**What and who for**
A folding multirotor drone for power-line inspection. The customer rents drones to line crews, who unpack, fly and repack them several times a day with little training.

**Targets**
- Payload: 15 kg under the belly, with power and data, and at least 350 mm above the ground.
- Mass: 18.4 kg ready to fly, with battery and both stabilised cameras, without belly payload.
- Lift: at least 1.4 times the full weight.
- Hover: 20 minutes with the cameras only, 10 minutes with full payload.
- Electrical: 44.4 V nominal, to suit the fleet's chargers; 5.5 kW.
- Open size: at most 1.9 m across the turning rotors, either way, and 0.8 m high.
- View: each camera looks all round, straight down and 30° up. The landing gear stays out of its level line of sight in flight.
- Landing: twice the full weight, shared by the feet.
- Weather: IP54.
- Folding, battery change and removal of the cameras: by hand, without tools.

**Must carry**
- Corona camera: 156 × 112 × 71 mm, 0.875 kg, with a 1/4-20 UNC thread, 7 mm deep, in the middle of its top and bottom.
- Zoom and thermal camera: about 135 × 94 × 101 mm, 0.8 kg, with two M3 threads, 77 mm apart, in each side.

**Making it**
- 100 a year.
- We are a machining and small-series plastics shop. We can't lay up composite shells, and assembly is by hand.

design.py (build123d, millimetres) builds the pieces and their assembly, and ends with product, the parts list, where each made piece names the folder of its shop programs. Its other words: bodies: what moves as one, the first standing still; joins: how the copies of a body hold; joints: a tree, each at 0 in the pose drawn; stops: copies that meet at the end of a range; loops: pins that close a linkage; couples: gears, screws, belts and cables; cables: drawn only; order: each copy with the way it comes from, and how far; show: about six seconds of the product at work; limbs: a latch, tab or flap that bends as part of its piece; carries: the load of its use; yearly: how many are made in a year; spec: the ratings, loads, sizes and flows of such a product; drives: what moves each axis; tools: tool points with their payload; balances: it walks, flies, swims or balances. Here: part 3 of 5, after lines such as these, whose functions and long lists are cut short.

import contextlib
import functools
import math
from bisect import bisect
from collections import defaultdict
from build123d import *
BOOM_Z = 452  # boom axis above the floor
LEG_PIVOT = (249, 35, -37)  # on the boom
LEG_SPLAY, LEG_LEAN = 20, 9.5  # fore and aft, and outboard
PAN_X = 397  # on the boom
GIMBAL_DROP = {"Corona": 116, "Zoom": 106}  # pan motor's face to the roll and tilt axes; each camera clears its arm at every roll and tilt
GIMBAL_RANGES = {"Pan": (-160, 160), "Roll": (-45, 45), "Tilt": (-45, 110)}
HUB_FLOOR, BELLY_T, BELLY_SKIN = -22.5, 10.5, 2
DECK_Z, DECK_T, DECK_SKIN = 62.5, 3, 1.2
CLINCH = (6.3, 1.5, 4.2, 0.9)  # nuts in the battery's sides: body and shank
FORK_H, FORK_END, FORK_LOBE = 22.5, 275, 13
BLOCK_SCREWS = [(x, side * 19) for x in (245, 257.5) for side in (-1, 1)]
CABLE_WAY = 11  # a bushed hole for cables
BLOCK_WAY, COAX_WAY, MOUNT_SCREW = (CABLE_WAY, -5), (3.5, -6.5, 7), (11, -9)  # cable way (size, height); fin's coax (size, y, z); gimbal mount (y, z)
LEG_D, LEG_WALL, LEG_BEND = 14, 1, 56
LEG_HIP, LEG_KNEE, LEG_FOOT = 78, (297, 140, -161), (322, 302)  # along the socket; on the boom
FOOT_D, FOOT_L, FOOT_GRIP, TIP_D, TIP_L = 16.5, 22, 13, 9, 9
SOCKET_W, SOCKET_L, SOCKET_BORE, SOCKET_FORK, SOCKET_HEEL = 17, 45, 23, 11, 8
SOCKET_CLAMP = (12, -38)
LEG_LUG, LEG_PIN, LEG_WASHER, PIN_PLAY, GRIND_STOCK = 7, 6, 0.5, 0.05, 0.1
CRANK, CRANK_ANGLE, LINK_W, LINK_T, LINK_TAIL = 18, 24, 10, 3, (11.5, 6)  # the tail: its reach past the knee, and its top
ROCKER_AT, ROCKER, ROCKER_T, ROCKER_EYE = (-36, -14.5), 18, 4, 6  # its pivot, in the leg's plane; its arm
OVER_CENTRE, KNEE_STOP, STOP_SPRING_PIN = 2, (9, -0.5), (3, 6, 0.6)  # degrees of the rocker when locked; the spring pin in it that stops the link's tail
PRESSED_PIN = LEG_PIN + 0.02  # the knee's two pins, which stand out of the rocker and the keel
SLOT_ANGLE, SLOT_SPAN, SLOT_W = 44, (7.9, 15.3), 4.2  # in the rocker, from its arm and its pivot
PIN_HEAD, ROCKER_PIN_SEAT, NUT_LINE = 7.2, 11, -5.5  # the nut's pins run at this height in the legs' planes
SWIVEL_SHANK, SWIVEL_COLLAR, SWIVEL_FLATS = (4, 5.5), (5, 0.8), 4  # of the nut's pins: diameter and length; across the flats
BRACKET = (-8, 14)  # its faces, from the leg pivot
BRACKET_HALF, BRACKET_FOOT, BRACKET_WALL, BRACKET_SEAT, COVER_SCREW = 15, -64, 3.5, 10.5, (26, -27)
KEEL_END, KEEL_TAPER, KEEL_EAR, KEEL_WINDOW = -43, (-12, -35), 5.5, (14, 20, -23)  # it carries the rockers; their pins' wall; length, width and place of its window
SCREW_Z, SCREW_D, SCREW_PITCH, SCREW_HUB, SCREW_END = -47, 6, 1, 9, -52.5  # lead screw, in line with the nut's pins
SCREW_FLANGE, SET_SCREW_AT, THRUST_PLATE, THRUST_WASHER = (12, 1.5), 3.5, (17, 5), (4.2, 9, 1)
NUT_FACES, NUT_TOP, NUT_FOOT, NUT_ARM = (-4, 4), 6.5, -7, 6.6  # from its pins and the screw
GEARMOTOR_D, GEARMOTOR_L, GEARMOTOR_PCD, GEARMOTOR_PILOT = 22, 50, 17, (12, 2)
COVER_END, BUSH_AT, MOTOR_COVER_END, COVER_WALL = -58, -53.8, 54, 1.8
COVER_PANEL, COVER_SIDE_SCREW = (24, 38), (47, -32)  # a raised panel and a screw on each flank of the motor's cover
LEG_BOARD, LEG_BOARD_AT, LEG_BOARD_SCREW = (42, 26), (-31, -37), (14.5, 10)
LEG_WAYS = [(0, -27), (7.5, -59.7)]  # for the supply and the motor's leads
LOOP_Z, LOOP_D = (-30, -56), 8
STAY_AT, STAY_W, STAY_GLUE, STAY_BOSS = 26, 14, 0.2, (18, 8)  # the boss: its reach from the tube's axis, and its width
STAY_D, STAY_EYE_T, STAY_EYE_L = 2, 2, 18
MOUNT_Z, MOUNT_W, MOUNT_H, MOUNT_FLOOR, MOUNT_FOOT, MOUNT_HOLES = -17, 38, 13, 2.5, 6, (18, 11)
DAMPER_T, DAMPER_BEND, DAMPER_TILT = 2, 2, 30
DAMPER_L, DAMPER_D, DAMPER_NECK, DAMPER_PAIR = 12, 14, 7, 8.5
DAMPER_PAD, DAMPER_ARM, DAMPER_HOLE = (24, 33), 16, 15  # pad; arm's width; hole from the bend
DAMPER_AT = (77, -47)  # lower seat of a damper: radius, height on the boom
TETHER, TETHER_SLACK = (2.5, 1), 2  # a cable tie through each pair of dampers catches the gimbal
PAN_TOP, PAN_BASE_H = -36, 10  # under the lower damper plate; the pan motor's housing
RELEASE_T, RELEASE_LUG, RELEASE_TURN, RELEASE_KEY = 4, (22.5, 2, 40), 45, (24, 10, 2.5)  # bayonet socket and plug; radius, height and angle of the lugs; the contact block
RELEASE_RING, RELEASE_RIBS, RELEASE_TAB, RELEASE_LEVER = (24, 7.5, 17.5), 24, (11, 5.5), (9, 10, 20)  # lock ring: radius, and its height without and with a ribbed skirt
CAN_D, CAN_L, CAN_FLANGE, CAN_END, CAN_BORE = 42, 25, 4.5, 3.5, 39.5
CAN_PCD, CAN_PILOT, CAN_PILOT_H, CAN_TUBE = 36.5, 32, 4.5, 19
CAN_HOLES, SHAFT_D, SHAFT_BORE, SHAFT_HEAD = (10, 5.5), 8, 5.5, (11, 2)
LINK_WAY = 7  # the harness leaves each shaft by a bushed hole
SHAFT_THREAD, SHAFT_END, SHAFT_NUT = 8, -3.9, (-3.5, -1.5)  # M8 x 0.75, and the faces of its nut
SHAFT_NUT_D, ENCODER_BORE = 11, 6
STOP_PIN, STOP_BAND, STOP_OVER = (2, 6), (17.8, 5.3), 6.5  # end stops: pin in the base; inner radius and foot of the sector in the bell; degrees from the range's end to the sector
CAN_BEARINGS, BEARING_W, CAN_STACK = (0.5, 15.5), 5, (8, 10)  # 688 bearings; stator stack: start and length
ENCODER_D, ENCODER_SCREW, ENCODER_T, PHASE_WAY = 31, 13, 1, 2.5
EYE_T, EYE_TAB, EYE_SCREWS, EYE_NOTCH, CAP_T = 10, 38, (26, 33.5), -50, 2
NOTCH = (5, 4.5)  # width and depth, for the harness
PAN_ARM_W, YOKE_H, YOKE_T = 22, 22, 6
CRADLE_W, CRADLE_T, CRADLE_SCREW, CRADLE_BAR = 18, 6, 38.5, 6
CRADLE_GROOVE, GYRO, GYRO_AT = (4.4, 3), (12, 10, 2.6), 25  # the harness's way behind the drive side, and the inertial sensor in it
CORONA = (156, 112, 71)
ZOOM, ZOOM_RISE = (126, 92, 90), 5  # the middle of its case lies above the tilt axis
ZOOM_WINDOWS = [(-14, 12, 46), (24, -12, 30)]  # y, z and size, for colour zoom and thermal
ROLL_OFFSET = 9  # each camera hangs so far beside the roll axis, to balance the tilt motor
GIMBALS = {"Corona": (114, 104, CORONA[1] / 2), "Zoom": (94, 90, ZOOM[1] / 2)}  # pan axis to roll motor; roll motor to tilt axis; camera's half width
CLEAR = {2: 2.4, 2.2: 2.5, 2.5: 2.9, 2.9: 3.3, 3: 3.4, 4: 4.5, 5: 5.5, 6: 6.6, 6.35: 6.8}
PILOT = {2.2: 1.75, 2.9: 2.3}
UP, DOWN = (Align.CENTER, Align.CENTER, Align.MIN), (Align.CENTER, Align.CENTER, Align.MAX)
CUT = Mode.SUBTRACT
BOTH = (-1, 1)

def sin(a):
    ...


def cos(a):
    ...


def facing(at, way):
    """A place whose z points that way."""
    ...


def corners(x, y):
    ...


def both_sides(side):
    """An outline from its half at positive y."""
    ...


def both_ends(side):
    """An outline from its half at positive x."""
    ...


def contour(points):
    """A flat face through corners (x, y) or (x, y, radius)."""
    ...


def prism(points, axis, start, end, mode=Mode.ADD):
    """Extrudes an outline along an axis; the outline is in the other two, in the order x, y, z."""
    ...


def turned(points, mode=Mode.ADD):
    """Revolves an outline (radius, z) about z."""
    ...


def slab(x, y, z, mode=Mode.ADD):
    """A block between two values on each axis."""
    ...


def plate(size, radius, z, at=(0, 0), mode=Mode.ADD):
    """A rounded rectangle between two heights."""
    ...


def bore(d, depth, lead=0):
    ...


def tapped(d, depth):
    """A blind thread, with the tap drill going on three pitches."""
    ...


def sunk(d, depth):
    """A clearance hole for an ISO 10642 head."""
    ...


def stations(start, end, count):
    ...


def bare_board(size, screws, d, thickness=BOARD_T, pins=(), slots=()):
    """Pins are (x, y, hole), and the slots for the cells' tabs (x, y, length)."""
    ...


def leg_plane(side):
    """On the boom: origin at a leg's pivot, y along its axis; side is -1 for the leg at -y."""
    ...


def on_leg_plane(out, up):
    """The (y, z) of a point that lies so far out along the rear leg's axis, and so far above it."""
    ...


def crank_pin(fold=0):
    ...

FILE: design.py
# Each leg is braced by a knee of link and rocker. With the leg down the knee lies past centre, on its stop, so that a push on the foot
# locks it harder and goes into the bracket. The nut only swings the rocker, by a pin in its slot.
BRACE = math.dist(crank_pin(), ROCKER_AT)
LINK = math.sqrt(ROCKER**2 + BRACE**2 - 2 * ROCKER * BRACE * cos(OVER_CENTRE))


def bearing(start, end):
    return math.degrees(math.atan2(end[1] - start[1], end[0] - start[0]))


def rocker_angle(fold=0):
    reach = math.dist(crank_pin(fold), ROCKER_AT)
    bend = math.degrees(math.acos((ROCKER**2 + reach**2 - LINK**2) / (2 * ROCKER * reach)))
    return bearing(ROCKER_AT, crank_pin(fold)) + (bend if fold else -bend)


def on_rocker(x, y, fold=0):
    """A point of the rocker, in the leg's plane."""
    a = rocker_angle(fold)
    return ROCKER_AT[0] + x * cos(a) - y * sin(a), ROCKER_AT[1] + x * sin(a) + y * cos(a)


def knee_angle(fold=0):
    """How far the link is bent from the rocker's line."""
    return rocker_angle(fold) - bearing(on_rocker(ROCKER, 0, fold), crank_pin(fold))


def nut_place(fold=0):
    a = rocker_angle(fold) + SLOT_ANGLE
    return ROCKER_AT[0] + (NUT_LINE - ROCKER_AT[1]) * cos(a) / sin(a)


LINK_FACE = SOCKET_W / 2 + 0.2  # the link's outer face, inward from the leg's middle
ROCKER_FACE = LINK_FACE + LINK_T + 0.2
KEEL_FACE = ROCKER_FACE + ROCKER_T + 0.1

NUT_FACE = KEEL_FACE + SWIVEL_COLLAR[1]


def on_leg_side(side, x, inward, up):
    """In the drive's coordinates: a place so far inward from a leg's middle, with z pointing out."""
    return Pos(-LEG_PIVOT[0], 0, 0) * leg_plane(side) * facing((x, -side * inward, up), (0, side, 0))


def make_leg_bracket():
    """Holds the gearmotor between two leaning lugs, and the rockers on its keel; the faces beside each lug stop the leg."""
    lug, foot, (x, up), pocket = LEG_LUG / 2, -6.5, ROCKER_AT, BRACKET[1] - BRACKET[0] - BRACKET_WALL
    flank = [(BRACKET_HALF, BRACKET_FOOT), (BRACKET_HALF, HUB_FLOOR - BRACKET_SEAT), (23, HUB_FLOOR - BRACKET_SEAT), on_leg_plane(-9, SOCKET_HEEL), on_leg_plane(-lug, SOCKET_HEEL), (*on_leg_plane(-lug, foot), 0.8), (*on_leg_plane(lug, foot), 0.8), on_leg_plane(lug, SOCKET_HEEL), on_leg_plane(9, SOCKET_HEEL), (on_leg_plane(9, SOCKET_HEEL)[0], HUB_FLOOR)]
    (wide, low), (top, high), slope = on_leg_plane(-KEEL_FACE, up - KEEL_EAR), on_leg_plane(-KEEL_FACE, up + KEEL_EAR), sin(LEG_SPLAY) / cos(LEG_SPLAY)
    with BuildPart() as bracket:
        prism(both_ends([(wide - (low - BRACKET_FOOT) / slope, BRACKET_FOOT), (wide, low), (top, high), (6.5, high - (top - 6.5) * slope, 6)]), "x", KEEL_END, BRACKET[0])
        prism(both_sides([(BRACKET[0], BRACKET_HALF), (KEEL_TAPER[0], BRACKET_HALF, 5), (KEEL_TAPER[1], wide + 1), (KEEL_END, wide + 1)]), "z", BRACKET_FOOT, HUB_FLOOR, Mode.INTERSECT)
        plate(KEEL_WINDOW[:2], 4.2, (BRACKET_FOOT, SCREW_Z), (KEEL_WINDOW[2], 0), CUT)
        prism(both_ends(flank), "x", *BRACKET)
        with Locations(facing((BRACKET[1], 0, SCREW_Z), (1, 0, 0))):
            bore(GEARMOTOR_D + 0.4, pocket, 0.5)
            bore(GEARMOTOR_PILOT[0] + 0.1, pocket + GEARMOTOR_PILOT[1] + 0.2)  # the lip behind it carries the thrust washer
            bore(CLEAR[4], BRACKET[1] - BRACKET[0])
            with PolarLocations(GEARMOTOR_PCD / 2, 4, 45):
                bore(2.7, BRACKET[1] - BRACKET[0])
        with Locations(*[facing((BRACKET[1], y, z), (1, 0, 0)) for y, z in LEG_WAYS]):
            bore(3.6, BRACKET[1] - KEEL_END)
        for side in BOTH:
            with Locations(on_leg_side(side, 0, -lug, 0)):
                bore(LEG_PIN + 0.05, LEG_LUG)
            with Locations(on_leg_side(side, x, KEEL_FACE, up)):
                bore(LEG_PIN, ROCKER_PIN_SEAT + 0.7)
            with Locations(*[facing((BRACKET[1], side * y, z), (1, 0, 0)) for y, z in [on_leg_plane(k * (lug + 1.2), SOCKET_HEEL - 1.2) for k in BOTH]]):
                bore(4, BRACKET[1] - BRACKET[0])  # corner reliefs
            with Locations(*[facing((face, side * COVER_SCREW[0], COVER_SCREW[1]), (face, 0, 0)) for face in BRACKET]):
                tapped(3, 7)
        with Locations(*[(at - LEG_PIVOT[0], y, HUB_FLOOR) for at, y in BLOCK_SCREWS]):
            bore(CLEAR[4], BRACKET_SEAT)
    return bracket.part


def on_socket(x, z):
    """A point of the leg's plane, in the socket's coordinates."""
    return x * cos(LEG_LEAN) + z * sin(LEG_LEAN), z * cos(LEG_LEAN) - x * sin(LEG_LEAN)


def make_leg_socket():
    """A fork on the bracket's lug, with a heel that takes the weight and a slit clamp for the tube."""
    half, (x, z) = SOCKET_W / 2, SOCKET_CLAMP
    with BuildPart() as socket:
        prism([(-half, -SOCKET_L), (half, -SOCKET_L), (x + 4.5, z - 4.5, 3), (x + 4.5, z + 4, 3), (half + 1, z + 7, 5.5), (11.5, -18, 6), on_socket(13, 3), on_socket(13, SOCKET_HEEL), (*on_socket(-SOCKET_HEEL, SOCKET_HEEL), SOCKET_HEEL - 0.5), (-half, -12)], "y", -half, half)
        slab((-20, 20), (-LEG_LUG / 2 - 0.1, LEG_LUG / 2 + 0.1), (-SOCKET_FORK, 12), CUT)
        with Locations(facing((0, 0, -SOCKET_L), (0, 0, -1))):
            bore(LEG_D, SOCKET_L - SOCKET_BORE, 0.4)
        slab((0, 20), (-1.5, 1.5), (-SOCKET_L, z + 7), CUT)
        with Locations(*[facing((at[0], half, at[1]), (0, 1, 0)) for at in ((0, 0), on_socket(*crank_pin()))]):
            bore(LEG_PIN, SOCKET_W)
        with Locations(facing((x, half, z), (0, 1, 0))):
            bore(CLEAR[3], half)
            bore(3, SOCKET_W)
    return socket.part


LEG_PIN_CLIP, CRANK_PIN_CLIP = LEG_WASHER + SOCKET_W + 0.2, SOCKET_W / 2 + LINK_FACE + LINK_T + 0.1  # from their heads
LINK_PIN_CLIP, ROCKER_PIN_SHANK = LINK_T + ROCKER_T + 0.4, ROCKER_T + 0.2 + ROCKER_PIN_SEAT


def headed_pin(length, stock, clip=None, d=LEG_PIN - PIN_PLAY):
    """Its shank is ground after hardening. An E-clip keeps it, or a deep press fit."""
    r, head = d / 2, PIN_HEAD / 2
    shank = r + stock
    groove = [(shank, -clip - 0.75), (2, -clip - 0.75), (2, -clip), (shank, -clip)] if clip else []
    with BuildPart() as pin:
        turned([(0, -length), (r - 0.3, -length), (shank, 0.3 + stock - length), *groove, (shank, 0), (head, 0), (head, 0.7), (head - 0.3, 1), (0, 1)])
    return pin.part


def make_leg_pin(stock=0):
    return headed_pin(LEG_PIN_CLIP + 2, stock, LEG_PIN_CLIP)


def make_crank_pin(stock=0):
    return headed_pin(CRANK_PIN_CLIP + 2, stock, CRANK_PIN_CLIP)


def make_link_pin(stock=0):
    return headed_pin(LINK_PIN_CLIP + 2, stock, LINK_PIN_CLIP, PRESSED_PIN)


def make_rocker_pin(stock=0):
    return headed_pin(ROCKER_PIN_SHANK, stock, d=PRESSED_PIN)


def make_leg_link():
    """Origin on the crank pin; past the knee its tail lands on the rocker's spring pin."""
    (reach, top), a = LINK_TAIL, knee_angle()
    edge = STOP_SPRING_PIN[0] / 2 + KNEE_STOP[1] * cos(a) - (ROCKER - KNEE_STOP[0]) * sin(a)
    with BuildPart() as link:
        with BuildSketch():
            with Locations((LINK / 2, 0)):
                SlotCenterToCenter(LINK, LINK_W)
        extrude(amount=LINK_T)
        prism([(LINK - 6, LINK_W / 2), (LINK - 6, edge), (LINK + reach, edge, 0.8), (LINK + reach, LINK_W / 2, 2), (LINK + 2, top, 10)], "z", 0, LINK_T)
        with Locations((0, 0, LINK_T), (LINK, 0, LINK_T)):
            bore(LEG_PIN + PIN_PLAY, LINK_T)
    return link.part


ROCKER_HOLES = [((0, 0), LEG_PIN + PIN_PLAY), ((ROCKER, 0), LEG_PIN), (KNEE_STOP, STOP_SPRING_PIN[0])]


def make_rocker():
    """Origin on its pivot, and x toward the knee."""
    start, end = ((r * cos(SLOT_ANGLE), r * sin(SLOT_ANGLE)) for r in SLOT_SPAN)
    with BuildPart() as rocker:
        with BuildSketch():
            with Locations((0, 0), (ROCKER, 0)):
                Circle(ROCKER_EYE)
            with Locations(end):
                Circle(SLOT_W / 2 + 3)
            make_hull()
            SlotCenterPoint([(a + b) / 2 for a, b in zip(start, end)], end, SLOT_W, mode=CUT)
        extrude(amount=ROCKER_T)
        for at, d in ROCKER_HOLES:
            with Locations((*at, ROCKER_T)):
                bore(d, ROCKER_T)
    return rocker.part


def swivel_pin_blank():
    """Origin under its collar, on the nut's face."""
    r, deep, head, top = (SWIVEL_SHANK[0] - PIN_PLAY) / 2, SWIVEL_SHANK[1], SWIVEL_COLLAR[0] / 2, SWIVEL_COLLAR[1] + ROCKER_T
    with BuildPart() as blank:
        turned([(0, -deep), (r - 0.3, -deep), (r, 0.3 - deep), (r, 0), (head, 0), (head, top - 0.4), (head - 0.4, top), (0, top)])
    return blank.part


def make_swivel_pin():
    """Turns in the nut, and slides on its flats in the rocker's slot; its collar is shut in between the two."""
    d, collar = SWIVEL_COLLAR
    with BuildPart() as pin:
        add(swivel_pin_blank())
        for side in BOTH:
            slab((-d, d), (side * SWIVEL_FLATS / 2, side * d), (collar, collar + ROCKER_T), CUT)
    return pin.part


def make_drive_nut():
    """A crosshead on the lead screw; each end carries the pin that swings one rocker."""
    (wide, low), foot = on_leg_plane(-NUT_FACE, NUT_LINE - NUT_ARM / 2), SCREW_Z + NUT_FOOT
    side = [(wide - (low - foot) * cos(LEG_SPLAY) / sin(LEG_SPLAY), foot, 3.2), (wide, low), on_leg_plane(-NUT_FACE, NUT_LINE + NUT_ARM / 2), (7, SCREW_Z + 2, 3.2), (4.5, SCREW_Z + NUT_TOP)]
    with BuildPart() as nut:
        prism(both_ends(side), "x", *NUT_FACES)
        with Locations(facing((NUT_FACES[1], 0, SCREW_Z), (1, 0, 0))):
            bore(SCREW_D, NUT_FACES[1] - NUT_FACES[0])
        with Locations((0, 0, SCREW_Z + NUT_TOP)):
            bore(4.1, 2)  # for the magnet that ends the stroke
        with Locations(*[on_leg_side(side, 0, NUT_FACE, NUT_LINE) for side in BOTH]):
            bore(SWIVEL_SHANK[0], SWIVEL_SHANK[1] + 1)
    return nut.part


SCREW_FACE = BRACKET[0] - THRUST_WASHER[2]
SCREW_THREAD, SCREW_L, SCREW_SEAT = (SCREW_HUB + 1.6, SCREW_FACE - SCREW_END), SCREW_FACE - COVER_END, 6.5  # from the hub's face


def lead_screw_blank():
    """Origin at the face of its hub, which runs on the thrust washer; z points away from the motor."""
    (start, end), r = SCREW_THREAD, SCREW_D / 2
    with BuildPart() as screw:
        turned([(2, 0), (SCREW_FLANGE[0] / 2, 0), (SCREW_FLANGE[0] / 2, SCREW_FLANGE[1]), (5, SCREW_FLANGE[1]), (5, SCREW_HUB - 0.4), (4.6, SCREW_HUB), (r - 0.7, SCREW_HUB), (r - 0.7, start), (r, start), (r, end - 1), (1.98, end), (1.98, SCREW_L - 0.3), (1.68, SCREW_L), (0, SCREW_L), (0, SCREW_SEAT), (2, SCREW_SEAT)])
    return screw.part


def make_lead_screw():
    """Its set screw is tightened with the flange on the washer and the gearhead's shaft in the middle of its end float, so that the shaft takes no thrust."""
    with BuildPart() as screw:
        add(lead_screw_blank())
        with Locations(facing((5, 0, SET_SCREW_AT), (1, 0, 0))):
            bore(3, 4)
    return screw.part


def make_thrust_plate():
    """Holds the lead screw by its flange while the nut pushes the knees over centre."""
    size, thickness = THRUST_PLATE
    with BuildPart() as keeper:
        plate((size, size), 2.5, (0, thickness))
        with Locations(facing((0, 0, 0), (0, 0, -1))):
            bore(SCREW_FLANGE[0] + 0.3, THRUST_WASHER[2] + SCREW_FLANGE[1] + 0.1)
            bore(10.2, thickness)
            with PolarLocations(GEARMOTOR_PCD / 2, 4, 45):
                bore(2.7, thickness)
    return keeper.part


def make_gearmotor():
    r, (pilot, high) = GEARMOTOR_D / 2, GEARMOTOR_PILOT
    with BuildPart() as motor:
        turned([(2.1, -4), (2.1, high), (pilot / 2, high), (pilot / 2, 0), (r - 0.4, 0), (r, -0.4), (r, -18), (r - 0.4, -18), (r - 0.4, -18.5), (r, -18.5), (r, -GEARMOTOR_L, 0.7), (3.5, -GEARMOTOR_L), (3.5, -GEARMOTOR_L - 2), (0, -GEARMOTOR_L - 2), (0, -4)])
        with PolarLocations(GEARMOTOR_PCD / 2, 4, 45):
            bore(2.5, 4)
        with Locations(*[(side * 7.3, 0, -GEARMOTOR_L) for side in BOTH]):
            Box(0.5, 2, 4, align=DOWN)  # terminals
    return motor.part


def make_gearmotor_shaft():
    with BuildPart() as shaft:
        turned([(0, -4), (2, -4), (2, 9.6), (1.6, 10), (0, 10)])
        slab((1.5, 2), (-2, 2), (3, 10), CUT)
    return shaft.part


def cover_ears(x):
    prism(both_ends([(COVER_SCREW[0] + 4, HUB_FLOOR), (COVER_SCREW[0] + 4, COVER_SCREW[1] - 3.5, 2), (BRACKET_HALF, COVER_SCREW[1] - 5)]), "x", x, x + math.copysign(2.5, x))
    with Locations(*[facing((x, side * COVER_SCREW[0], COVER_SCREW[1]), (-x, 0, 0)) for side in BOTH]):
        bore(CLEAR[3], 2.5)


def make_drive_cover():
    """A tray for the board, an end wall for the screw's bush, and a trough that leads the motor's lead into the bracket's keel."""
    half, end, keel, (x, z) = LEG_BOARD[1] / 2 + 0.5 + COVER_WALL, BUSH_AT, KEEL_END - 0.3, LEG_BOARD_AT
    with BuildPart() as cover:
        slab((COVER_END, BRACKET[0]), (-half, half), (z - 2.8, HUB_FLOOR))
        prism(both_ends([(half, z), (half, SCREW_Z - 3), (11, BRACKET_FOOT + 2)]), "x", COVER_END, end)
        prism([(COVER_END, BRACKET_FOOT + 2), (keel, BRACKET_FOOT), (keel, SCREW_Z - 9), (COVER_END, SCREW_Z - 9)], "y", -11, 11)
        cover_ears(BRACKET[0])
        slab((end, BRACKET[0]), (COVER_WALL - half, half - COVER_WALL), (z, HUB_FLOOR), CUT)
        slab((end, BRACKET[0]), (-6, 6), (z - 3, z), CUT)
        slab((x - 18, x - 14), (6, 10), (z - 3, z), CUT)  # clears the motor's soldered leads
        slab((BRACKET[0] - THRUST_PLATE[1] - 1.8, BRACKET[0]), (-9, 9), (z - 3, z), CUT)  # clears the thrust plate
        slab((end, keel), (COVER_WALL - 11, 11 - COVER_WALL), (BRACKET_FOOT + 3, SCREW_Z), CUT)
        with Locations(*[(x + k * LEG_BOARD_SCREW[0], k * LEG_BOARD_SCREW[1], z) for k in BOTH]):
            Cylinder(2.4, 6, align=DOWN)
            bore(PILOT[2.2], 6)
        with Locations(facing((end, 0, SCREW_Z), (1, 0, 0))):
            bore(5.7, end - COVER_END)
        with Locations(*[facing((COVER_END, 0, at), (-1, 0, 0)) for at in LOOP_Z]):
            bore(5, end - COVER_END)
    return cover.part


LEG_LEAD_X = 40  # where the supply comes down from the gimbal mount


def make_motor_cover():
    with BuildPart() as cover:
        prism(both_ends([(BRACKET_HALF + 2, HUB_FLOOR), (BRACKET_HALF + 2, BRACKET_FOOT - 0.5, 3)]), "x", BRACKET[1], MOTOR_COVER_END)
        chamfer(cover.edges().group_by(Axis.X)[-1], 1)
        cover_ears(BRACKET[1])
        slab(COVER_PANEL, (-BRACKET_HALF - 2.8, BRACKET_HALF + 2.8), (BRACKET_FOOT + 5, HUB_FLOOR - 6))
        prism(both_ends([(BRACKET_HALF, HUB_FLOOR - COVER_WALL), (BRACKET_HALF, BRACKET_FOOT + 1.3, 1)]), "x", BRACKET[1], MOTOR_COVER_END - COVER_WALL, CUT)
        with Locations(*[facing((COVER_SIDE_SCREW[0], side * (BRACKET_HALF + 2), COVER_SIDE_SCREW[1]), (0, side, 0)) for side in BOTH]):
            Cylinder(2.6, 6, align=DOWN)
            bore(PILOT[2.2], 5.2)
        plate((16, 4.5), 2.2, (HUB_FLOOR - COVER_WALL, HUB_FLOOR), (LEG_LEAD_X - 4, 0), CUT)
    return cover.part


def make_leg_board():
    return bare_board(LEG_BOARD, [(k * LEG_BOARD_SCREW[0], k * LEG_BOARD_SCREW[1]) for k in BOTH], 2.4, 1)


def make_cable_sleeve():
    """Ribbed sleeve on the motor's service loop; z runs up through its two ends."""
    r, reach = (LOOP_Z[0] - LOOP_Z[1]) / 2, 8
    with BuildPart() as sleeve:
        with BuildLine(Plane.XZ) as path:
            Line((3, r), (-reach, r))
            ThreePointArc((-reach, r), (-reach - r, 0), (-reach, -r))
            Line((-reach, -r), (3, -r))
        with BuildSketch(Plane.YZ.offset(3)):
            with Locations((0, r)):
                Circle(2.5)
        sweep(path=path.line)
        with Locations(*[path.wire() ^ t for t in stations(0.1, 0.9, 11)]):
            Cylinder(LOOP_D / 2, 2.4)
        with BuildSketch(Plane.YZ.offset(3)):
            with Locations((0, r)):
                Circle(1.6)
        sweep(path=path.line, mode=CUT)
    return sleeve.part


def leg_line(side):
    """On the boom: the tube's start, its two corners, and the middle of the foot's round tip."""
    down = leg_plane(side) * Rot(0, -LEG_LEAN, 0)
    return [(down * Pos(0, 0, -SOCKET_BORE)).position, (down * Pos(0, 0, -LEG_HIP)).position, Vector(LEG_KNEE[0], side * LEG_KNEE[1], LEG_KNEE[2]), Vector(LEG_FOOT[0], side * LEG_FOOT[1], TIP_D / 2 - BOOM_Z)]


def leg_path(side):
    """The tube's corners, up to its end in the foot."""
    *start, knee, tip = leg_line(side)
    return [*start, knee, tip + (knee - tip).normalized() * (TIP_L - TIP_D / 2 + FOOT_L - FOOT_GRIP)]


def leg_tube(side):
    path = leg_path(side)
    with BuildPart() as leg:
        with BuildLine():
            FilletPolyline(*path, radius=LEG_BEND)
        with BuildSketch(Plane(path[0], z_dir=path[1] - path[0])):
            Circle(LEG_D / 2)
            Circle(LEG_D / 2 - LEG_WALL, mode=CUT)
        sweep()
    return leg.part


def make_leg_a():
    return leg_tube(-1)


def make_leg_b():
    return leg_tube(1)


def make_leg_foot():
    """Origin at the tube's end."""
    r, end = FOOT_D / 2, FOOT_GRIP - FOOT_L
    with BuildPart() as foot:
        turned([(2, end), (r - 1.5, end), (r, end + 1.5), (r, FOOT_GRIP), (LEG_D / 2 + 0.35, FOOT_GRIP), (LEG_D / 2 + 0.05, FOOT_GRIP - 0.3), (LEG_D / 2 + 0.05, 0), (2, 0)])
    return foot.part


def make_foot_tip():
    with BuildPart() as tip:
        turned([(0, 7), (2, 7), (2, 0), (TIP_D / 2, 0), (TIP_D / 2, -TIP_L, TIP_D / 2), (0, -TIP_L)])
    return tip.part


def make_stay_clamp():
    """A collar that is slid over the tube and bonded; z runs along the leg. Its boss holds the stay's eye in the plane through both leg pivots,
    where the span is greatest, so that the stay only slackens as the legs fold."""
    r, (reach, wide) = LEG_D / 2 + 2.5, STAY_BOSS
    with BuildPart() as collar:
        Cylinder(r, STAY_W)
        prism(both_sides([(reach, wide / 2, 1), (r / cos(45) - wide / 2, wide / 2, 3.2), (r * cos(45), r * sin(45))]), "z", -STAY_W / 2, STAY_W / 2)
        Cylinder(LEG_D / 2 + STAY_GLUE, STAY_W, mode=CUT)
        with Locations(facing((reach, 0, 0), (1, 0, 0))):
            tapped(3, 7)
    return collar.part


def make_stay_eye():
    """Origin in its eye; the wire is swaged into its barrel, along z."""
    with BuildPart() as eye:
        with Locations((0, 0, 9)):
            Cylinder(2.2, STAY_EYE_L - 9, align=UP)
        prism(both_ends([(3.5, -3.5, 3.5), (3.5, 3, 4), (1.9, 6), (1.9, 9)]), "y", -STAY_EYE_T / 2, STAY_EYE_T / 2)
        with Locations(facing((0, STAY_EYE_T / 2, 0), (0, 1, 0))):
            bore(3.2, STAY_EYE_T)
    return eye.part


# ---- Gimbal mount
def make_mount_arm():
    """A channel from the junction to the pan axis; its origin is on that axis, under its floor."""
    start, half = FORK_END - PAN_X, MOUNT_W / 2
    with BuildPart() as arm:
        prism(both_sides([(start, half), (28, half, 6)]), "z", 0, MOUNT_H)
        slab((start, start + MOUNT_FOOT), (-half, half), (0, MOUNT_H + 7))
        prism(both_sides([(start + MOUNT_FOOT, half - 1.8, 3.1), (26.2, half - 1.8, 4.2)]), "z", MOUNT_FLOOR, MOUNT_H + 7, CUT)
        plate((22, 22), 6, (0, MOUNT_FLOOR), (-52, 0), CUT)
        plate((22, 10), 4, (0, MOUNT_FLOOR), (LEG_PIVOT[0] + LEG_LEAD_X + 6 - PAN_X, 0), CUT)
        with Locations((0, 0, MOUNT_FLOOR)):
            bore(CABLE_WAY, MOUNT_FLOOR)
        with Locations(*[(x, y, MOUNT_FLOOR) for x, y in corners(*MOUNT_HOLES)]):
            bore(CLEAR[3], MOUNT_FLOOR)
        with Locations(*[facing((start, side * MOUNT_SCREW[0], MOUNT_SCREW[1] - MOUNT_Z), (-1, 0, 0)) for side in BOTH]):
            bore(CLEAR[4], MOUNT_FOOT)
        with Locations(facing((start, 0, BLOCK_WAY[1] - MOUNT_Z), (-1, 0, 0))):
            bore(BLOCK_WAY[0], MOUNT_FOOT)
    return arm.part


def make_gimbal_controller():
    with BuildPart() as case:
        plate((50, 33), 4, (0, 27))
        chamfer(case.edges().group_by(Axis.Z)[-1], 3)
        with Locations(*[(x, y, 6) for x, y in corners(*MOUNT_HOLES)]):
            bore(3, 6)
    return case.part


def damper_arm(upper):
    """Flat reach, angle down and sloping length of a damper plate's arm, so that its pad meets the dampers."""
    lift = DAMPER_L if upper else -DAMPER_T
    reach, drop = DAMPER_AT[0] - lift * sin(DAMPER_TILT), (MOUNT_Z - DAMPER_T if upper else PAN_TOP) - DAMPER_AT[1] - lift * cos(DAMPER_TILT)
    down, outer = 50 if upper else 45, DAMPER_BEND + DAMPER_T
    slope = (drop - DAMPER_BEND * (1 - cos(down)) - outer * (cos(DAMPER_TILT) - cos(down)) + DAMPER_HOLE * sin(DAMPER_TILT)) / sin(down)
    return reach - DAMPER_BEND * sin(down) - slope * cos(down) - outer * (sin(down) + sin(DAMPER_TILT)) - DAMPER_HOLE * cos(DAMPER_TILT), down, slope


def damper_centre(upper):
    """Outline of the flat middle, and place and size of its holes; the arms lie on the diagonals."""
    flat, half = damper_arm(upper)[0], DAMPER_ARM / 2
    holes = [(at, CLEAR[3]) for at in corners(*MOUNT_HOLES)] if upper else [(at, CLEAR[2.5]) for at in pan_screws()]
    outline = [(x * cos(a) - y * sin(a), x * sin(a) + y * cos(a)) for a in (45, 135, 225, 315) for x, y in ((flat - 3, -half), (flat, -half), (flat, half), (flat - 3, half))]
    return outline, [*holes, ((0, 0), CABLE_WAY)]


def damper_plate(upper):
    flat, down, slope = damper_arm(upper)
    outline, holes = damper_centre(upper)
    outer, end = DAMPER_BEND + DAMPER_T, DAMPER_HOLE + 7
    with BuildPart() as arm:
        with BuildSketch(Plane.XZ):
            with BuildLine():
                first = JernArc((flat, 0), (1, 0), DAMPER_BEND, -down)
                run = PolarLine(first @ 1, slope, -down)
                second = JernArc(run @ 1, run % 1, outer, down + DAMPER_TILT)
                edge = PolarLine(second @ 1, DAMPER_T, 90 + DAMPER_TILT)
                back = JernArc(edge @ 1, -(second % 1), DAMPER_BEND, -down - DAMPER_TILT)
                rise = PolarLine(back @ 1, slope, 180 - down)
                last = JernArc(rise @ 1, rise % 1, outer, down)
                Line(last @ 1, (flat, 0))
            make_face()
        extrude(amount=DAMPER_ARM / 2, both=True)
        with BuildSketch(Plane(((second @ 1).X, 0, (second @ 1).Y), x_dir=(cos(DAMPER_TILT), 0, sin(DAMPER_TILT)), z_dir=(-sin(DAMPER_TILT), 0, cos(DAMPER_TILT)))):
            add(contour(damper_pad()))
            with Locations(*[(DAMPER_HOLE, side * DAMPER_PAIR) for side in BOTH]):
                Circle(DAMPER_NECK / 2, mode=CUT)
        extrude(amount=DAMPER_T)
    with BuildPart() as spider:
        prism(outline, "z", 0, DAMPER_T)
        with PolarLocations(0, 4, 45):
            add(arm.part)
        for at, d in holes:
            with Locations((*at, DAMPER_T)):
                bore(d, DAMPER_T)
    return spider.part


def damper_pad():
    return both_sides([(0, DAMPER_ARM / 2), (3, DAMPER_ARM / 2), (DAMPER_HOLE - 5, DAMPER_PAD[1] / 2, 6), (DAMPER_PAD[0], DAMPER_PAD[1] / 2, 7)])


def make_upper_damper_plate():
    return damper_plate(True)


def make_lower_damper_plate():
    return damper_plate(False)


def make_damper():
    """A hollow rubber ball with a neck and a lip at each end; its origin is on the lower pad."""
    neck, lip = DAMPER_NECK / 2, DAMPER_NECK / 2 + 1.8
    side = [(2, -DAMPER_T - 1.5), (neck - 0.3, -DAMPER_T - 1.5), (lip, -DAMPER_T), (neck, -DAMPER_T), (neck, 0), (neck + 1.5, 0)]
    with BuildPart() as damper:
        turned([*side, (DAMPER_D / 2 + 0.6, DAMPER_L / 2, 7), *[(r, DAMPER_L - z) for r, z in side[::-1]], (2, DAMPER_L - 2), (5, DAMPER_L / 2, 2), (2, 2)])
    return damper.part


def make_tether():
    """A cable tie through both dampers of a pair and round both plates; its origin is on the lower pad, between them."""
    (wide, thick), top, foot = TETHER, DAMPER_L + DAMPER_T + 1.5, -DAMPER_T - 1.5 - TETHER_SLACK
    with BuildPart() as tie:
        for grow, mode in ((thick, Mode.ADD), (0, CUT)):
            prism(both_ends([(DAMPER_PAIR - thick / 2 + grow, foot - grow, 1 + grow), (DAMPER_PAIR - thick / 2 + grow, top + grow, 1 + grow)]), "x", -wide / 2, wide / 2, mode)
        slab((-2.2, 2.2), (-2.2, 2.2), (foot - 3.5, foot))  # the head, and the clipped tail
        slab((-wide / 2, wide / 2), (0, thick), (foot - 8, foot))
    return tie.part


def pan_screws():
    return corners(CAN_PCD / 2 * cos(45), CAN_PCD / 2 * sin(45))


def lug_ring(inner, outer, z, first, angle):
    """Four sectors, the first of which has its middle at this angle."""
    for k in range(4):
        revolve(Rot(0, 0, first + 90 * k - angle / 2) * (Plane.XZ * contour([(inner, z[0]), (outer, z[0]), (outer, z[1]), (inner, z[1])])), Axis.Z, angle)


def make_release_socket():
    """The origin of the quick release's pieces is on the faces that meet. The lock ring hangs on the socket's flange."""
    r, (lug, high, _), (long, wide, deep) = CAN_D / 2, RELEASE_LUG, RELEASE_KEY
    with BuildPart() as socket:
        turned([(0, 0), (lug, 0), (lug, high), (r, high), (r, RELEASE_T), (0, RELEASE_T)])
        plate((long + 0.1, wide + 0.1), 2, (0, deep + 0.1), mode=CUT)
        with Locations(*[(*at, RELEASE_T) for at in pan_screws()]):
            bore(2.5, RELEASE_T)
    return socket.part


def make_release_plug():
    """Its contact block keys the head against the pan motor's torque."""
    r, (lug, high, angle), (long, wide, deep) = CAN_D / 2, RELEASE_LUG, RELEASE_KEY
    with BuildPart() as plug:
        Cylinder(r, RELEASE_T, align=DOWN)
        lug_ring(r - 1, lug, (-high, 0), 45, angle)
        plate((long, wide), 2, (0, deep))
        chamfer(plug.edges().group_by(Axis.Z)[-1], 0.6)
        with Locations(facing((0, 0, -RELEASE_T), (0, 0, -1))):
            bore(CAN_PILOT - 4, 1.5)
        with Locations(*pan_screws()):
            bore(5, high)
            bore(2.7, RELEASE_T)
    return plug.part


def lock_ring(height):
    """Its four claws draw the plug's lugs up; a spring inside the unit turns it shut, and a catch keeps it so."""
    r, (lug, high, angle), outer, top = CAN_D / 2 + 0.1, RELEASE_LUG, RELEASE_RING[0], RELEASE_T - 0.4
    with BuildPart() as ring:
        turned([(r, high), (lug + 0.1, high), (lug + 0.1, top - height), (outer, top - height), (outer, top), (r, top)])
        lug_ring(r, outer - 0.5, (top - RELEASE_RING[1], -high), 45, angle)
    return ring.part


def make_corona_lock_ring():
    """A ribbed collar, with eight grip tabs round its head."""
    (r, head, height), (wide, high), top = RELEASE_RING, RELEASE_TAB, RELEASE_T - 0.4
    with BuildPart() as ring:
        add(lock_ring(height))
        with Locations((0, 0, top - height)), PolarLocations(r, RELEASE_RIBS):
            Box(1.2, 2.4, height - head, align=UP)
        with Locations((0, 0, top - head / 2)), PolarLocations(r - 0.1, 8):
            Box(1.6, wide, high)
    return ring.part


def make_zoom_lock_ring():
    """A plain flange, with a thumb lever that hangs outboard."""
    (r, head, _), (thick, wide, long), top = RELEASE_RING, RELEASE_LEVER, RELEASE_T - 0.4
    with BuildPart() as ring:
        add(lock_ring(head))
        plate((thick, wide), 1.5, (top - long, top - 2), (r - 1 + thick / 2, 0))
        with Locations(facing((r - 1 + thick, 0, top - long * 0.6), (1, 0, 0))):
            Cylinder(2, 2.5, align=UP)  # button of the catch
    return ring.part


def make_pan_housing():
    """Takes the pan motor's pilot and its encoder; its origin is on the motor's back."""
    r, seat = CAN_D / 2, CAN_PILOT / 2 + 0.05
    with BuildPart() as housing:
        turned([(seat + 0.4, 0), (r, 0), (r, PAN_BASE_H), (seat, PAN_BASE_H), (seat, 0.4)])
        with Locations(*[(*at, PAN_BASE_H) for at in pan_screws()]):
            bore(2.7, PAN_BASE_H)
    return housing.part


# ---- Gimbal motor, the same on all six axes; its origin is on its back, and z points to the bell's face
def axis_base_blank():
    seat, tube, top = 8, CAN_TUBE / 2, CAN_BEARINGS[1] + BEARING_W
    with BuildPart() as base:
        turned([(10.5, -CAN_PILOT_H), (CAN_PILOT / 2 - 0.4, -CAN_PILOT_H), (CAN_PILOT / 2, 0.4 - CAN_PILOT_H), (CAN_PILOT / 2, 0), (CAN_D / 2, 0), (CAN_D / 2, CAN_FLANGE), (tube + 1, CAN_FLANGE), (tube + 1, CAN_STACK[0]), (tube, CAN_STACK[0]), (tube, top - 0.3), (tube - 0.3, top), (seat + 0.3, top), (seat, top - 0.3), (seat, CAN_BEARINGS[1]), (seat - 1, CAN_BEARINGS[1]), (seat - 1, CAN_BEARINGS[0] + BEARING_W), (seat, CAN_BEARINGS[0] + BEARING_W), (seat, 0.3), (seat + 0.3, 0), (10.5, 0)])
    return base.part


def make_axis_base():
    """Its tube carries the stator outside and the two bearings inside."""
    with BuildPart() as base:
        add(axis_base_blank())
        with Locations((0, 0, CAN_FLANGE)), PolarLocations(CAN_PCD / 2, 4, 45):
            bore(2.5, CAN_FLANGE)
        with Locations(*[facing((side * ENCODER_SCREW, 0, -CAN_PILOT_H), (0, 0, -1)) for side in BOTH]):
            tapped(2, 5)
        with Locations((0, ENCODER_SCREW, CAN_FLANGE)):
            bore(PHASE_WAY, CAN_FLANGE + CAN_PILOT_H)
        with Locations((0, -CAN_PCD / 2, CAN_FLANGE)):
            bore(STOP_PIN[0], CAN_FLANGE)
    return base.part


def axis_stop(axis):
    """A sector, bonded in the bell's mouth; its ends meet the base's pin just outside the axis's range, so that the harness can't wind up."""
    (low, high), (inner, foot), outer, top = GIMBAL_RANGES[axis], STOP_BAND, CAN_BORE / 2 - 0.05, CAN_STACK[0] - 0.5
    with BuildPart() as stop:
        revolve(Plane.XZ * contour([(inner, foot), (outer, foot), (outer, top), (inner, top)]), Axis.Z, 360 - high + low - 2 * STOP_OVER)
    return stop.part


def make_pan_stop():
    return axis_stop("Pan")


def make_roll_stop():
    return axis_stop("Roll")


def make_tilt_stop():
    return axis_stop("Tilt")


def axis_bell_blank():
    r, start = CAN_D / 2, CAN_FLANGE + 0.5
    with BuildPart() as bell:
        turned([(CAN_BORE / 2 + 0.3, start), (r, start), (r, CAN_L - 0.8), (r - 0.8, CAN_L), (SHAFT_D / 2, CAN_L), (SHAFT_D / 2, CAN_L - CAN_END), (CAN_BORE / 2, CAN_L - CAN_END), (CAN_BORE / 2, start + 0.3)])
    return bell.part


def make_axis_bell():
    with BuildPart() as bell:
        add(axis_bell_blank())
        with Locations(*[(x, y, CAN_L) for x, y in corners(*CAN_HOLES)]):
            bore(2.5, CAN_END)
    return bell.part


SHAFT_RELIEF = (SHAFT_NUT[1] + 0.1, SHAFT_NUT[1] + 1.3)

def make_axis_shaft():
    """Hollow for the cable and tight in the bell. Its head is the next link's pilot; its nut clamps the bearings' inner rings and carries the encoder's magnet."""
    r, head, top = SHAFT_D / 2, SHAFT_HEAD[0] / 2, CAN_L + SHAFT_HEAD[1]
    tip, (start, end) = SHAFT_THREAD / 2, SHAFT_RELIEF
    with BuildPart() as shaft:
        turned([(SHAFT_BORE / 2, SHAFT_END), (tip - 0.4, SHAFT_END), (tip, SHAFT_END + 0.4), (tip, start), (tip - 0.5, start), (tip - 0.5, end), (r - 0.3, end), (r, end + 0.3), (r, CAN_L - CAN_END), (r + 0.02, CAN_L - CAN_END + 0.2), (r + 0.02, CAN_L), (head, CAN_L), (head, top - 0.4), (head - 0.4, top), (SHAFT_BORE / 2, top)])
    return shaft.part


def make_round_nut():
    height = SHAFT_NUT[1] - SHAFT_NUT[0]
    with BuildPart() as nut:
        add(make_ring(SHAFT_THREAD, SHAFT_NUT_D, height))
        slab((-SHAFT_NUT_D, SHAFT_NUT_D), (-0.6, 0.6), (height - 0.8, height), CUT)
    return nut.part


def make_axis_stator():
    start, end = CAN_STACK[0], sum(CAN_STACK)
    with BuildPart() as stator:
        turned([(CAN_TUBE / 2 + 0.02, start), (11.5, start), (11.5, start - 2.4), (16.5, start - 2.4), (16.5, start), (17.5, start), (17.5, end), (16.5, end), (16.5, end + 2.4), (11.5, end + 2.4), (11.5, end), (CAN_TUBE / 2 + 0.02, end)])
        with Locations((0, 0, CAN_L / 2)), PolarLocations(16, 12, 15):
            Box(6, 1, CAN_L, mode=CUT)
    return stator.part


def make_axis_magnets():
    with BuildPart() as rotor:
        turned([(17.9, CAN_STACK[0] - 0.5), (CAN_BORE / 2 - 0.03, CAN_STACK[0] - 0.5), (CAN_BORE / 2 - 0.03, CAN_L - CAN_END), (19, CAN_L - CAN_END), (19, sum(CAN_STACK) + 0.5), (17.9, sum(CAN_STACK) + 0.5)])
    return rotor.part


def make_encoder_board():
    with BuildPart() as board:
        Cylinder(ENCODER_D / 2, ENCODER_T, align=UP)
        with Locations((0, 0, ENCODER_T)):
            bore(ENCODER_BORE, ENCODER_T)
        with Locations(*[(side * ENCODER_SCREW, 0, ENCODER_T) for side in BOTH]):
            bore(2.2, ENCODER_T)
        with Locations((0, -ENCODER_SCREW, ENCODER_T)):
            bore(PHASE_WAY, ENCODER_T)
    return board.part


def make_axis_eye():
    """The ring behind a roll or tilt motor; its tab, along x, laps on the link before it."""
    with BuildPart() as eye:
        Cylinder(CAN_D / 2, EYE_T, align=DOWN)
        prism(both_sides([(CAN_D / 2 * cos(45), CAN_D / 2 * sin(45)), (CAN_D / 2 / cos(45) - PAN_ARM_W / 2, PAN_ARM_W / 2, 6), (EYE_TAB, PAN_ARM_W / 2, 2)]), "z", -EYE_T / 2, 0)
        bore(CAN_PILOT + 0.1, EYE_T, 0.4)
        with PolarLocations(CAN_PCD / 2, 2, 45):
            bore(2.7, EYE_T)
        with Locations(*[(x, 0, 0) for x in EYE_SCREWS]):
            bore(3, EYE_T / 2)
        with Locations(Rot(0, 0, EYE_NOTCH)):
            slab((CAN_PILOT / 2 - 1, CAN_D / 2 + 1), (-NOTCH[0] / 2, NOTCH[0] / 2), (-EYE_T, NOTCH[1] - EYE_T), CUT)  # the cable's notch
    return eye.part


def axis_cap_blank():
    r = CAN_D / 2
    with BuildPart() as cap:
        turned([(0, 0), (r, 0), (r, CAP_T - 0.6), (r - 0.6, CAP_T), (6, CAP_T), (6, CAP_T + 0.4), (0, CAP_T + 0.4)])
    return cap.part


def make_axis_cap():
    with BuildPart() as cap:
        add(axis_cap_blank())
        with Locations((0, 0, CAP_T)), PolarLocations(CAN_PCD / 2, 2, 135):
            bore(2.7, CAP_T)
    return cap.part


def bell_seat(thickness):
    """Pilot, cable way and four countersunk holes, under a face that lies on a bell."""
    bore(SHAFT_HEAD[0] + 0.1, SHAFT_HEAD[1] + 0.1)
    bore(LINK_WAY, thickness)
    with Locations(*[facing((x, y, -thickness), (0, 0, -1)) for x, y in corners(*CAN_HOLES)]):
        sunk(2.5, thickness)


def pan_slant(camera):
    """Where the slanting part of a pan arm begins under the pan motor (x), and ends over the roll motor (z)."""
    reach, knee = GIMBALS[camera][0], 47 - GIMBAL_DROP[camera]
    return min(4 - knee - reach, -36), knee


def pan_arm(camera):
    """From the pan motor's bell back and down to the roll motor."""
    reach, drop, (start, knee) = GIMBALS[camera][0], GIMBAL_DROP[camera], pan_slant(camera)
    half, back = PAN_ARM_W / 2, -reach - EYE_T
    lap, end = EYE_TAB + 2.5 - drop, CAN_D / 2 + 0.5 - drop
    with BuildPart() as arm:
        prism([(16, 0), (start, 0, 3), (back, knee, 3), (back, end), (back + EYE_T / 2, end), (back + EYE_T / 2, lap, 2.1), (-reach, lap), (-reach, knee - 3.5, 5.5), (start + 2, -YOKE_T - 3, 5.5), (-20, -YOKE_T, 20), (16, -YOKE_T)], "y", -half, half)
        bell_seat(YOKE_T)
        with Locations(*[facing((back, 0, at - drop), (-1, 0, 0)) for at in EYE_SCREWS]):
            sunk(3, EYE_T / 2)
    return arm.part


def make_corona_pan_arm():
    return pan_arm("Corona")


def make_zoom_pan_arm():
    return pan_arm("Zoom")


IDLE_GAP = 3  # between the cradle and the yoke's idle arm


def yoke(reach, half):
    """From the roll motor's bell round the camera: the tilt motor at -y, the idle bearing at +y."""
    idle, lap, t = half + CRADLE_T + IDLE_GAP, -(half + CRADLE_T + CAN_L + EYE_T / 2), YOKE_T
    end, step, r = reach - CAN_D / 2 - 0.5, reach - EYE_TAB - 8, YOKE_H / 2
    with BuildPart() as fork:
        prism([(0, idle - 14, 8), (16, idle + t, 8), (reach + r, idle + t), (reach + r, idle), (19, idle, 5.5), (t, idle - 16, 5.5), (t, 13 - half, 5.5), (19, -half - 5, 5.5), (step, lap, 5.5), (end, lap), (end, lap - EYE_T / 2), (step - 1, lap - EYE_T / 2, 3), (15, -half - 10, 8), (0, 11 - half, 8)], "z", -r, r)
        with BuildPart(mode=CUT):  # the idle arm's round end
            slab((reach, reach + r), (idle, idle + t), (-r, r))
            with Locations(facing((reach, idle, 0), (0, 1, 0))):
                Cylinder(r, t, align=UP, mode=CUT)
        with Locations(Location(Plane((0, -ROLL_OFFSET, 0), x_dir=(0, 1, 0), z_dir=(-1, 0, 0)))):
            bell_seat(t)
        with Locations(facing((reach, idle + t, 0), (0, 1, 0))):
            bore(10, t - 1, 0.3)  # seat of the 623 bearing
            bore(8, t)
        with Locations(*[facing((reach - at, lap - EYE_T / 2, 0), (0, -1, 0)) for at in EYE_SCREWS]):
            sunk(3, EYE_T / 2)
    return fork.part


def make_corona_yoke():
    return yoke(*GIMBALS["Corona"][1:])


def make_zoom_yoke():
    return yoke(*GIMBALS["Zoom"][1:])


def make_idle_cap():
    """Bonded on the yoke over the idle bearing's screw."""
    r = YOKE_H / 2
    with BuildPart() as cap:
        turned([(4, 0), (r, 0), (r, 2), (r - 0.6, 2.6), (0, 2.6), (0, 1.4), (4, 1.4)])
    return cap.part


def cradle_side():
    """A bar beside the camera; x runs up, and its outer face lies on z = 0."""
    with BuildPart() as bar:
        plate((2 * CRADLE_SCREW + 9, CRADLE_W), 2, (-CRADLE_T, 0))
        with Locations(*[(side * CRADLE_SCREW, 0, 0) for side in BOTH]):
            bore(CLEAR[3], CRADLE_T)
    return bar.part


def make_cradle_drive_side():
    with BuildPart() as bar:
        add(cradle_side())
        bell_seat(CRADLE_T)
        half, z = CRADLE_GROOVE[0] / 2, (-CRADLE_T, CRADLE_GROOVE[1] - CRADLE_T)
        slab((-half, half), (0, CRADLE_W / 2), z, CUT)  # to the camera's rear
        slab((0, GYRO_AT), (-half, half), z, CUT)
        plate((GYRO[0] + 2, GYRO[1] + 2), 2.1, z, (GYRO_AT, 0), CUT)
    return bar.part


def make_inertial_sensor():
    with BuildPart() as sensor:
        plate(GYRO[:2], 1, (0, 1))
        plate((5, 5), 0.3, (1, GYRO[2]))
    return sensor.part


def make_cradle_idle_side():
    with BuildPart() as bar:
        add(cradle_side())
        for side in BOTH:
            plate((15, 10), 2.1, (2 - CRADLE_T, 0), (side * 24, 0), CUT)
        bore(3, CRADLE_T)
    return bar.part


def make_cradle_bar():
    """Over and under the corona camera, with a hole for its 1/4-20 UNC screw and a slotted tongue; z points away from the camera."""
    half, w = CORONA[1] / 2, CRADLE_W / 2
    with BuildPart() as bar:
        prism(both_sides([(w, half), (-w, half), (-w, w, 5.5), (-36, w, 4)]), "z", 0, CRADLE_BAR)
        with Locations((0, 0, CRADLE_BAR)):
            bore(CLEAR[6.35], CRADLE_BAR)
        plate((18, 6.8), 3.3, (0, CRADLE_BAR), (-21, 0), CUT)
        with Locations(*[facing((0, side * half, CRADLE_BAR / 2), (0, side, 0)) for side in BOTH]):
            tapped(3, 8)
    return bar.part


def make_camera_screw():
    """1/4-20 UNC, with a low slotted head."""
    with BuildPart() as screw:
        turned([(0, -12), (2.7, -12), (3.175, -11.5), (3.175, 0), (6, 0), (6, 2.5), (5.5, 3), (0, 3)])
        slab((-6, 6), (-0.7, 0.7), (1.6, 3), CUT)
    return screw.part


def make_corona_camera():
    """It looks along x; its origin is on the tilt axis."""
    length, width, height = CORONA
    with BuildPart() as camera:
        Box(length, width, height)
        chamfer(camera.edges(), 1)
        with Locations(facing((length / 2, 24, 0), (1, 0, 0))):
            Cylinder(28, 2, align=UP)  # ring of the ultraviolet window
            Cylinder(24, 3, mode=CUT)
        with Locations(facing((-length / 2, -44, 26), (-1, 0, 0)), facing((-length / 2, -38, -22), (-1, 0, 0))):
            Cylinder(5, 3, align=UP)  # supply and data sockets
        with Locations(*[facing((0, 0, side * height / 2), (0, 0, side)) for side in BOTH]):
            bore(6.35, 7)
        with Locations(*[facing((x, side * width / 2, z), (0, side, 0)) for side in BOTH for x, z in [*corners(length / 2 - 5, height / 2 - 5), *corners(length / 2 - 38, height / 2 - 5)]]):
            bore(3, 0.5)  # sunk screw heads
    return camera.part


def make_zoom_camera():
    """It looks along x; its origin is on the tilt axis."""
    x, y, top, foot = ZOOM[0] / 2, ZOOM[1] / 2, ZOOM_RISE + ZOOM[2] / 2, ZOOM_RISE - ZOOM[2] / 2 - 2
    with BuildPart() as camera:
        prism([(x - 2, foot, 3), (x + 1, 20, 40), (x - 4, top, 14), (-x, top, 16), (-x, foot + 22, 8), (12 - x, foot, 4)], "y", -y, y)
        with BuildPart(mode=Mode.INTERSECT):
            prism(both_sides([(x + 2, y - 5), (x - 8, y, 10), (22 - x, y, 8), (14 - x, y - 8, 6), (8 - x, y - 8, 4), (-x, y - 20, 6)]), "z", foot, top)
        with BuildPart(mode=Mode.INTERSECT):
            prism(both_ends([(y, foot, 2), (y, top, 6)]), "x", -x, x + 2)
        prism(both_sides([(x - 8, y - 6, 3), (20 - x, y - 6, 3)]), "z", foot - 8, foot)  # heat sink
        with Locations(*[facing((x - 3, *at), (1, 0, 0)) for *at, _ in ZOOM_WINDOWS[:1]]):
            Cylinder(ZOOM_WINDOWS[0][2] / 2 + 3, 10, align=UP)
        with Locations(*[facing((x - 3, *at), (1, 0, 0)) for *at, _ in ZOOM_WINDOWS[1:]]):
            Cylinder(ZOOM_WINDOWS[1][2] / 2 + 2, 6, align=UP)
        for (*at, d), rim in zip(ZOOM_WINDOWS, (7, 3)):
            with Locations(facing((x + rim, *at), (1, 0, 0))):
                bore(d, 1.5)
        for side in BOTH:
            with Locations(*[facing((0, side * y, end * CRADLE_SCREW), (0, side, 0)) for end in BOTH]):
                bore(3, 7)
            with Locations(*[facing((i, side * y, j), (0, side, 0)) for i, j in corners(14, 25)]):
                Cylinder(2.2, 0.8, align=UP)  # heads of the case's screws
            prism([(-18, foot + 13, 2), (-18, foot + 4, 2), (-44, foot + 4, 2), (-50, foot + 13, 2)], "y", side * (y - 1), side * y, CUT)  # service panel, with its port
            with Locations(facing((-26, side * y, foot + 8), (0, side, 0))):
                bore(3.5, 3)
        plate((22, 2 * y - 22), 2, (top, top + 1.2))  # top plate, between six screws
        with Locations(*[(i, j, top) for i, j in corners(17, 30) + [(0, -38), (0, 38)]]):
            Cylinder(1.8, 0.7, align=UP)
        with Locations(*[(-8, side * (y - 8), foot) for side in BOTH]):
            Cylinder(4, 8, align=DOWN)  # screw bosses of the heat sink
        with Locations(facing((0, -y, 0), (0, -1, 0))):
            bore(LINK_WAY, 4)  # socket for supply and data
    return camera.part


# ---- Standard parts
HEADS = {
    "ISO4762": {2: (3.8, 2), 2.5: (4.5, 2.5), 3: (5.5, 3), 4: (7, 4)},
    "ISO7380": {2.5: (4.7, 1.4), 3: (5.7, 1.65), 4: (7.6, 2.2), 5: (9.5, 2.75), 6: (10.5, 3.3)},
    "ISO7045": {2: (4, 1.6)},
    "TAPPING": {2.2: (4.2, 1.8), 2.9: (5.5, 2.4)},
}


def make_screw(standard, d, length):
    """Its origin is the face that bears on the work, and the shank points to -z."""
    r, top = d / 2, 0
    shank = [(0, -length), (0.8 * r, -length), (r, 0.1 * d - length)] if standard != "TAPPING" else [(0, -length), (0.2 * r, -length), (r, 0.8 * d - length)]
    with BuildPart() as screw:
        if standard == "ISO10642":
            turned([*shank, (r, -0.62 * d), (1.12 * d, 0), (0, 0)])
        elif standard == "ISO4026":
            turned([*shank, (r, 0), (0, 0)])
        else:
            head, top = HEADS[standard][d]
            crown = [(head / 2, 0.9 * top), (0.45 * head, top)] if standard == "ISO4762" else [(head / 2, 0.2 * top), (0.38 * head, 0.72 * top), (0.22 * head, top)]
            turned([*shank, (r, 0), (head / 2, 0), *crown, (0, top)])
        with BuildSketch(Plane.XY.offset(top)):
            if standard in ("TAPPING", "ISO7045"):
                Rectangle(0.75 * d, 0.2 * d)
                Rectangle(0.2 * d, 0.75 * d)
            else:
                RegularPolygon((0.42 if standard == "ISO4762" else 0.33) * d, 6)
        extrude(amount=-0.35 * d, mode=CUT)
    return screw.part


def make_ring(inside, outside, width):
    """Washers, shims, spacers, magnets and the rings of bearings."""
    with BuildPart() as ring:
        Cylinder(outside / 2, width, align=UP)
        if inside:
            Cylinder(inside / 2, width, align=UP, mode=CUT)
    return ring.part


def make_dowel(d, length):
    with BuildPart() as dowel:
        turned([(0, 0), (0.4 * d, 0), (d / 2, 0.1 * d), (d / 2, length - 0.1 * d), (0.4 * d, length), (0, length)])
    return dowel.part


def make_spring_pin(d, length, wall):
    """ISO 8752, as it sits in its hole."""
    r = d / 2
    with BuildPart() as pin:
        turned([(r - wall, 0), (r - wall / 2, 0), (r, wall), (r, length - wall), (r - wall / 2, length), (r - wall, length)])
        slab((0, d), (-0.06 * d, 0.06 * d), (0, length), CUT)
    return pin.part


def make_hexagon(d, flats, length):
    """Nuts and threaded spacers."""
    with BuildPart() as hexagon:
        with BuildSketch():
            RegularPolygon(flats / 2, 6, major_radius=False)
            Circle(d / 2, mode=CUT)
        extrude(amount=length)
    return hexagon.part


def make_clinch_nut():
    body, high, shank, low = CLINCH
    with BuildPart() as nut:
        turned([(1.25, -low), (shank / 2, -low), (shank / 2, 0), (body / 2, 0), (body / 2, high), (1.25, high)])
    return nut.part


def make_flanged_bush():
    with BuildPart() as bush:
        turned([(2.02, -3.25), (2.75, -3.25), (2.75, 0), (4.75, 0), (4.75, 0.75), (2.02, 0.75)])
    return bush.part


def make_e_clip(groove, outside, thickness):
    with BuildPart() as clip:
        add(make_ring(groove, outside, thickness))
        slab((0, outside), (-0.42 * groove, 0.42 * groove), (0, thickness), CUT)
    return clip.part


# ---- Putting it together. Each copy gets its place, its body, its joins and its step in the order.
PLACES, BODIES, ORDER = defaultdict(list), defaultdict(list), [[]]
JOINS, JOINTS, STOPS, LOOPS, COUPLES, DRIVES, CABLES = [], [], [], [], [], [], []
X, Y, Z, ZERO = Vector(1, 0, 0), Vector(0, 1, 0), Vector(0, 0, 1), Vector()
FLIP = Rot(180, 0, 0)


def spot(at, *point):
    """A point of a place, in the product."""
    return [round(v, 4) for v in (at * Pos(*point)).position]


def heading(at, way):
    """A direction of a place, in the product."""
    return [round(v, 10) for v in (at * Pos(Vector(way))).position - at.position]


def frame(at, x, z):
    return Location(Plane(at, x_dir=x, z_dir=z))


def place(body, name, at, **joins):
    """Names one more copy; joins are given as glue=[copies], press=[copies] and so on."""
    PLACES[name].append(at)
    copy = f"{name}-{len(PLACES[name])}"
    BODIES[body].append(copy)
    JOINS.extend([copy, other, how] for how, others in joins.items() for other in others)
    return copy


def put(body, name, *places, way=Z, travel=40, **joins):
    """Places copies and adds their step; they come from that way of their own."""
    names = [place(body, name, at, **joins) for at in places]
    for source in dict.fromkeys(tuple(heading(at, way)) for at in places):
        ORDER[-1].append({"put": [n for n, at in zip(names, places) if tuple(heading(at, way)) == source], "from": list(source), "travel": travel})
    return names[0] if len(names) == 1 else names


def put_unit(names, at, way=Z, travel=40):
    """The parts of one bought unit go in together."""
    ORDER[-1].append({"put": names, "from": heading(at, way), "travel": travel})


@contextlib.contextmanager
def aside(name, at, way=Z, travel=60):
    """What is put inside this block is built on the bench, and then goes in as one."""
    ORDER.append([])
    yield
    steps = ORDER.pop()
    ORDER[-1] += [{"group": name, "steps": steps}, {"put": ["@" + name], "from": heading(at, way), "travel": travel}]


def joint(name, kind, on, at, axis, span=None, stops=(), **words):
    """The body that it moves has its name."""
    JOINTS.append({"name": name, "type": kind, "on": on, "moves": name, "at": spot(at, 0, 0, 0), "axis": heading(at, axis), **({"range": list(span)} if span else {}), **words})
    STOPS.extend({"joint": name, "at": end, "between": list(pair)} for end, pair in zip(span or (), stops))


def copies(name, piece):
    return [at * piece for at in PLACES[name]]


HUB = Pos(0, 0, BOOM_Z)
PACK = HUB * Pos(0, 0, DECK_Z + DECK_T)
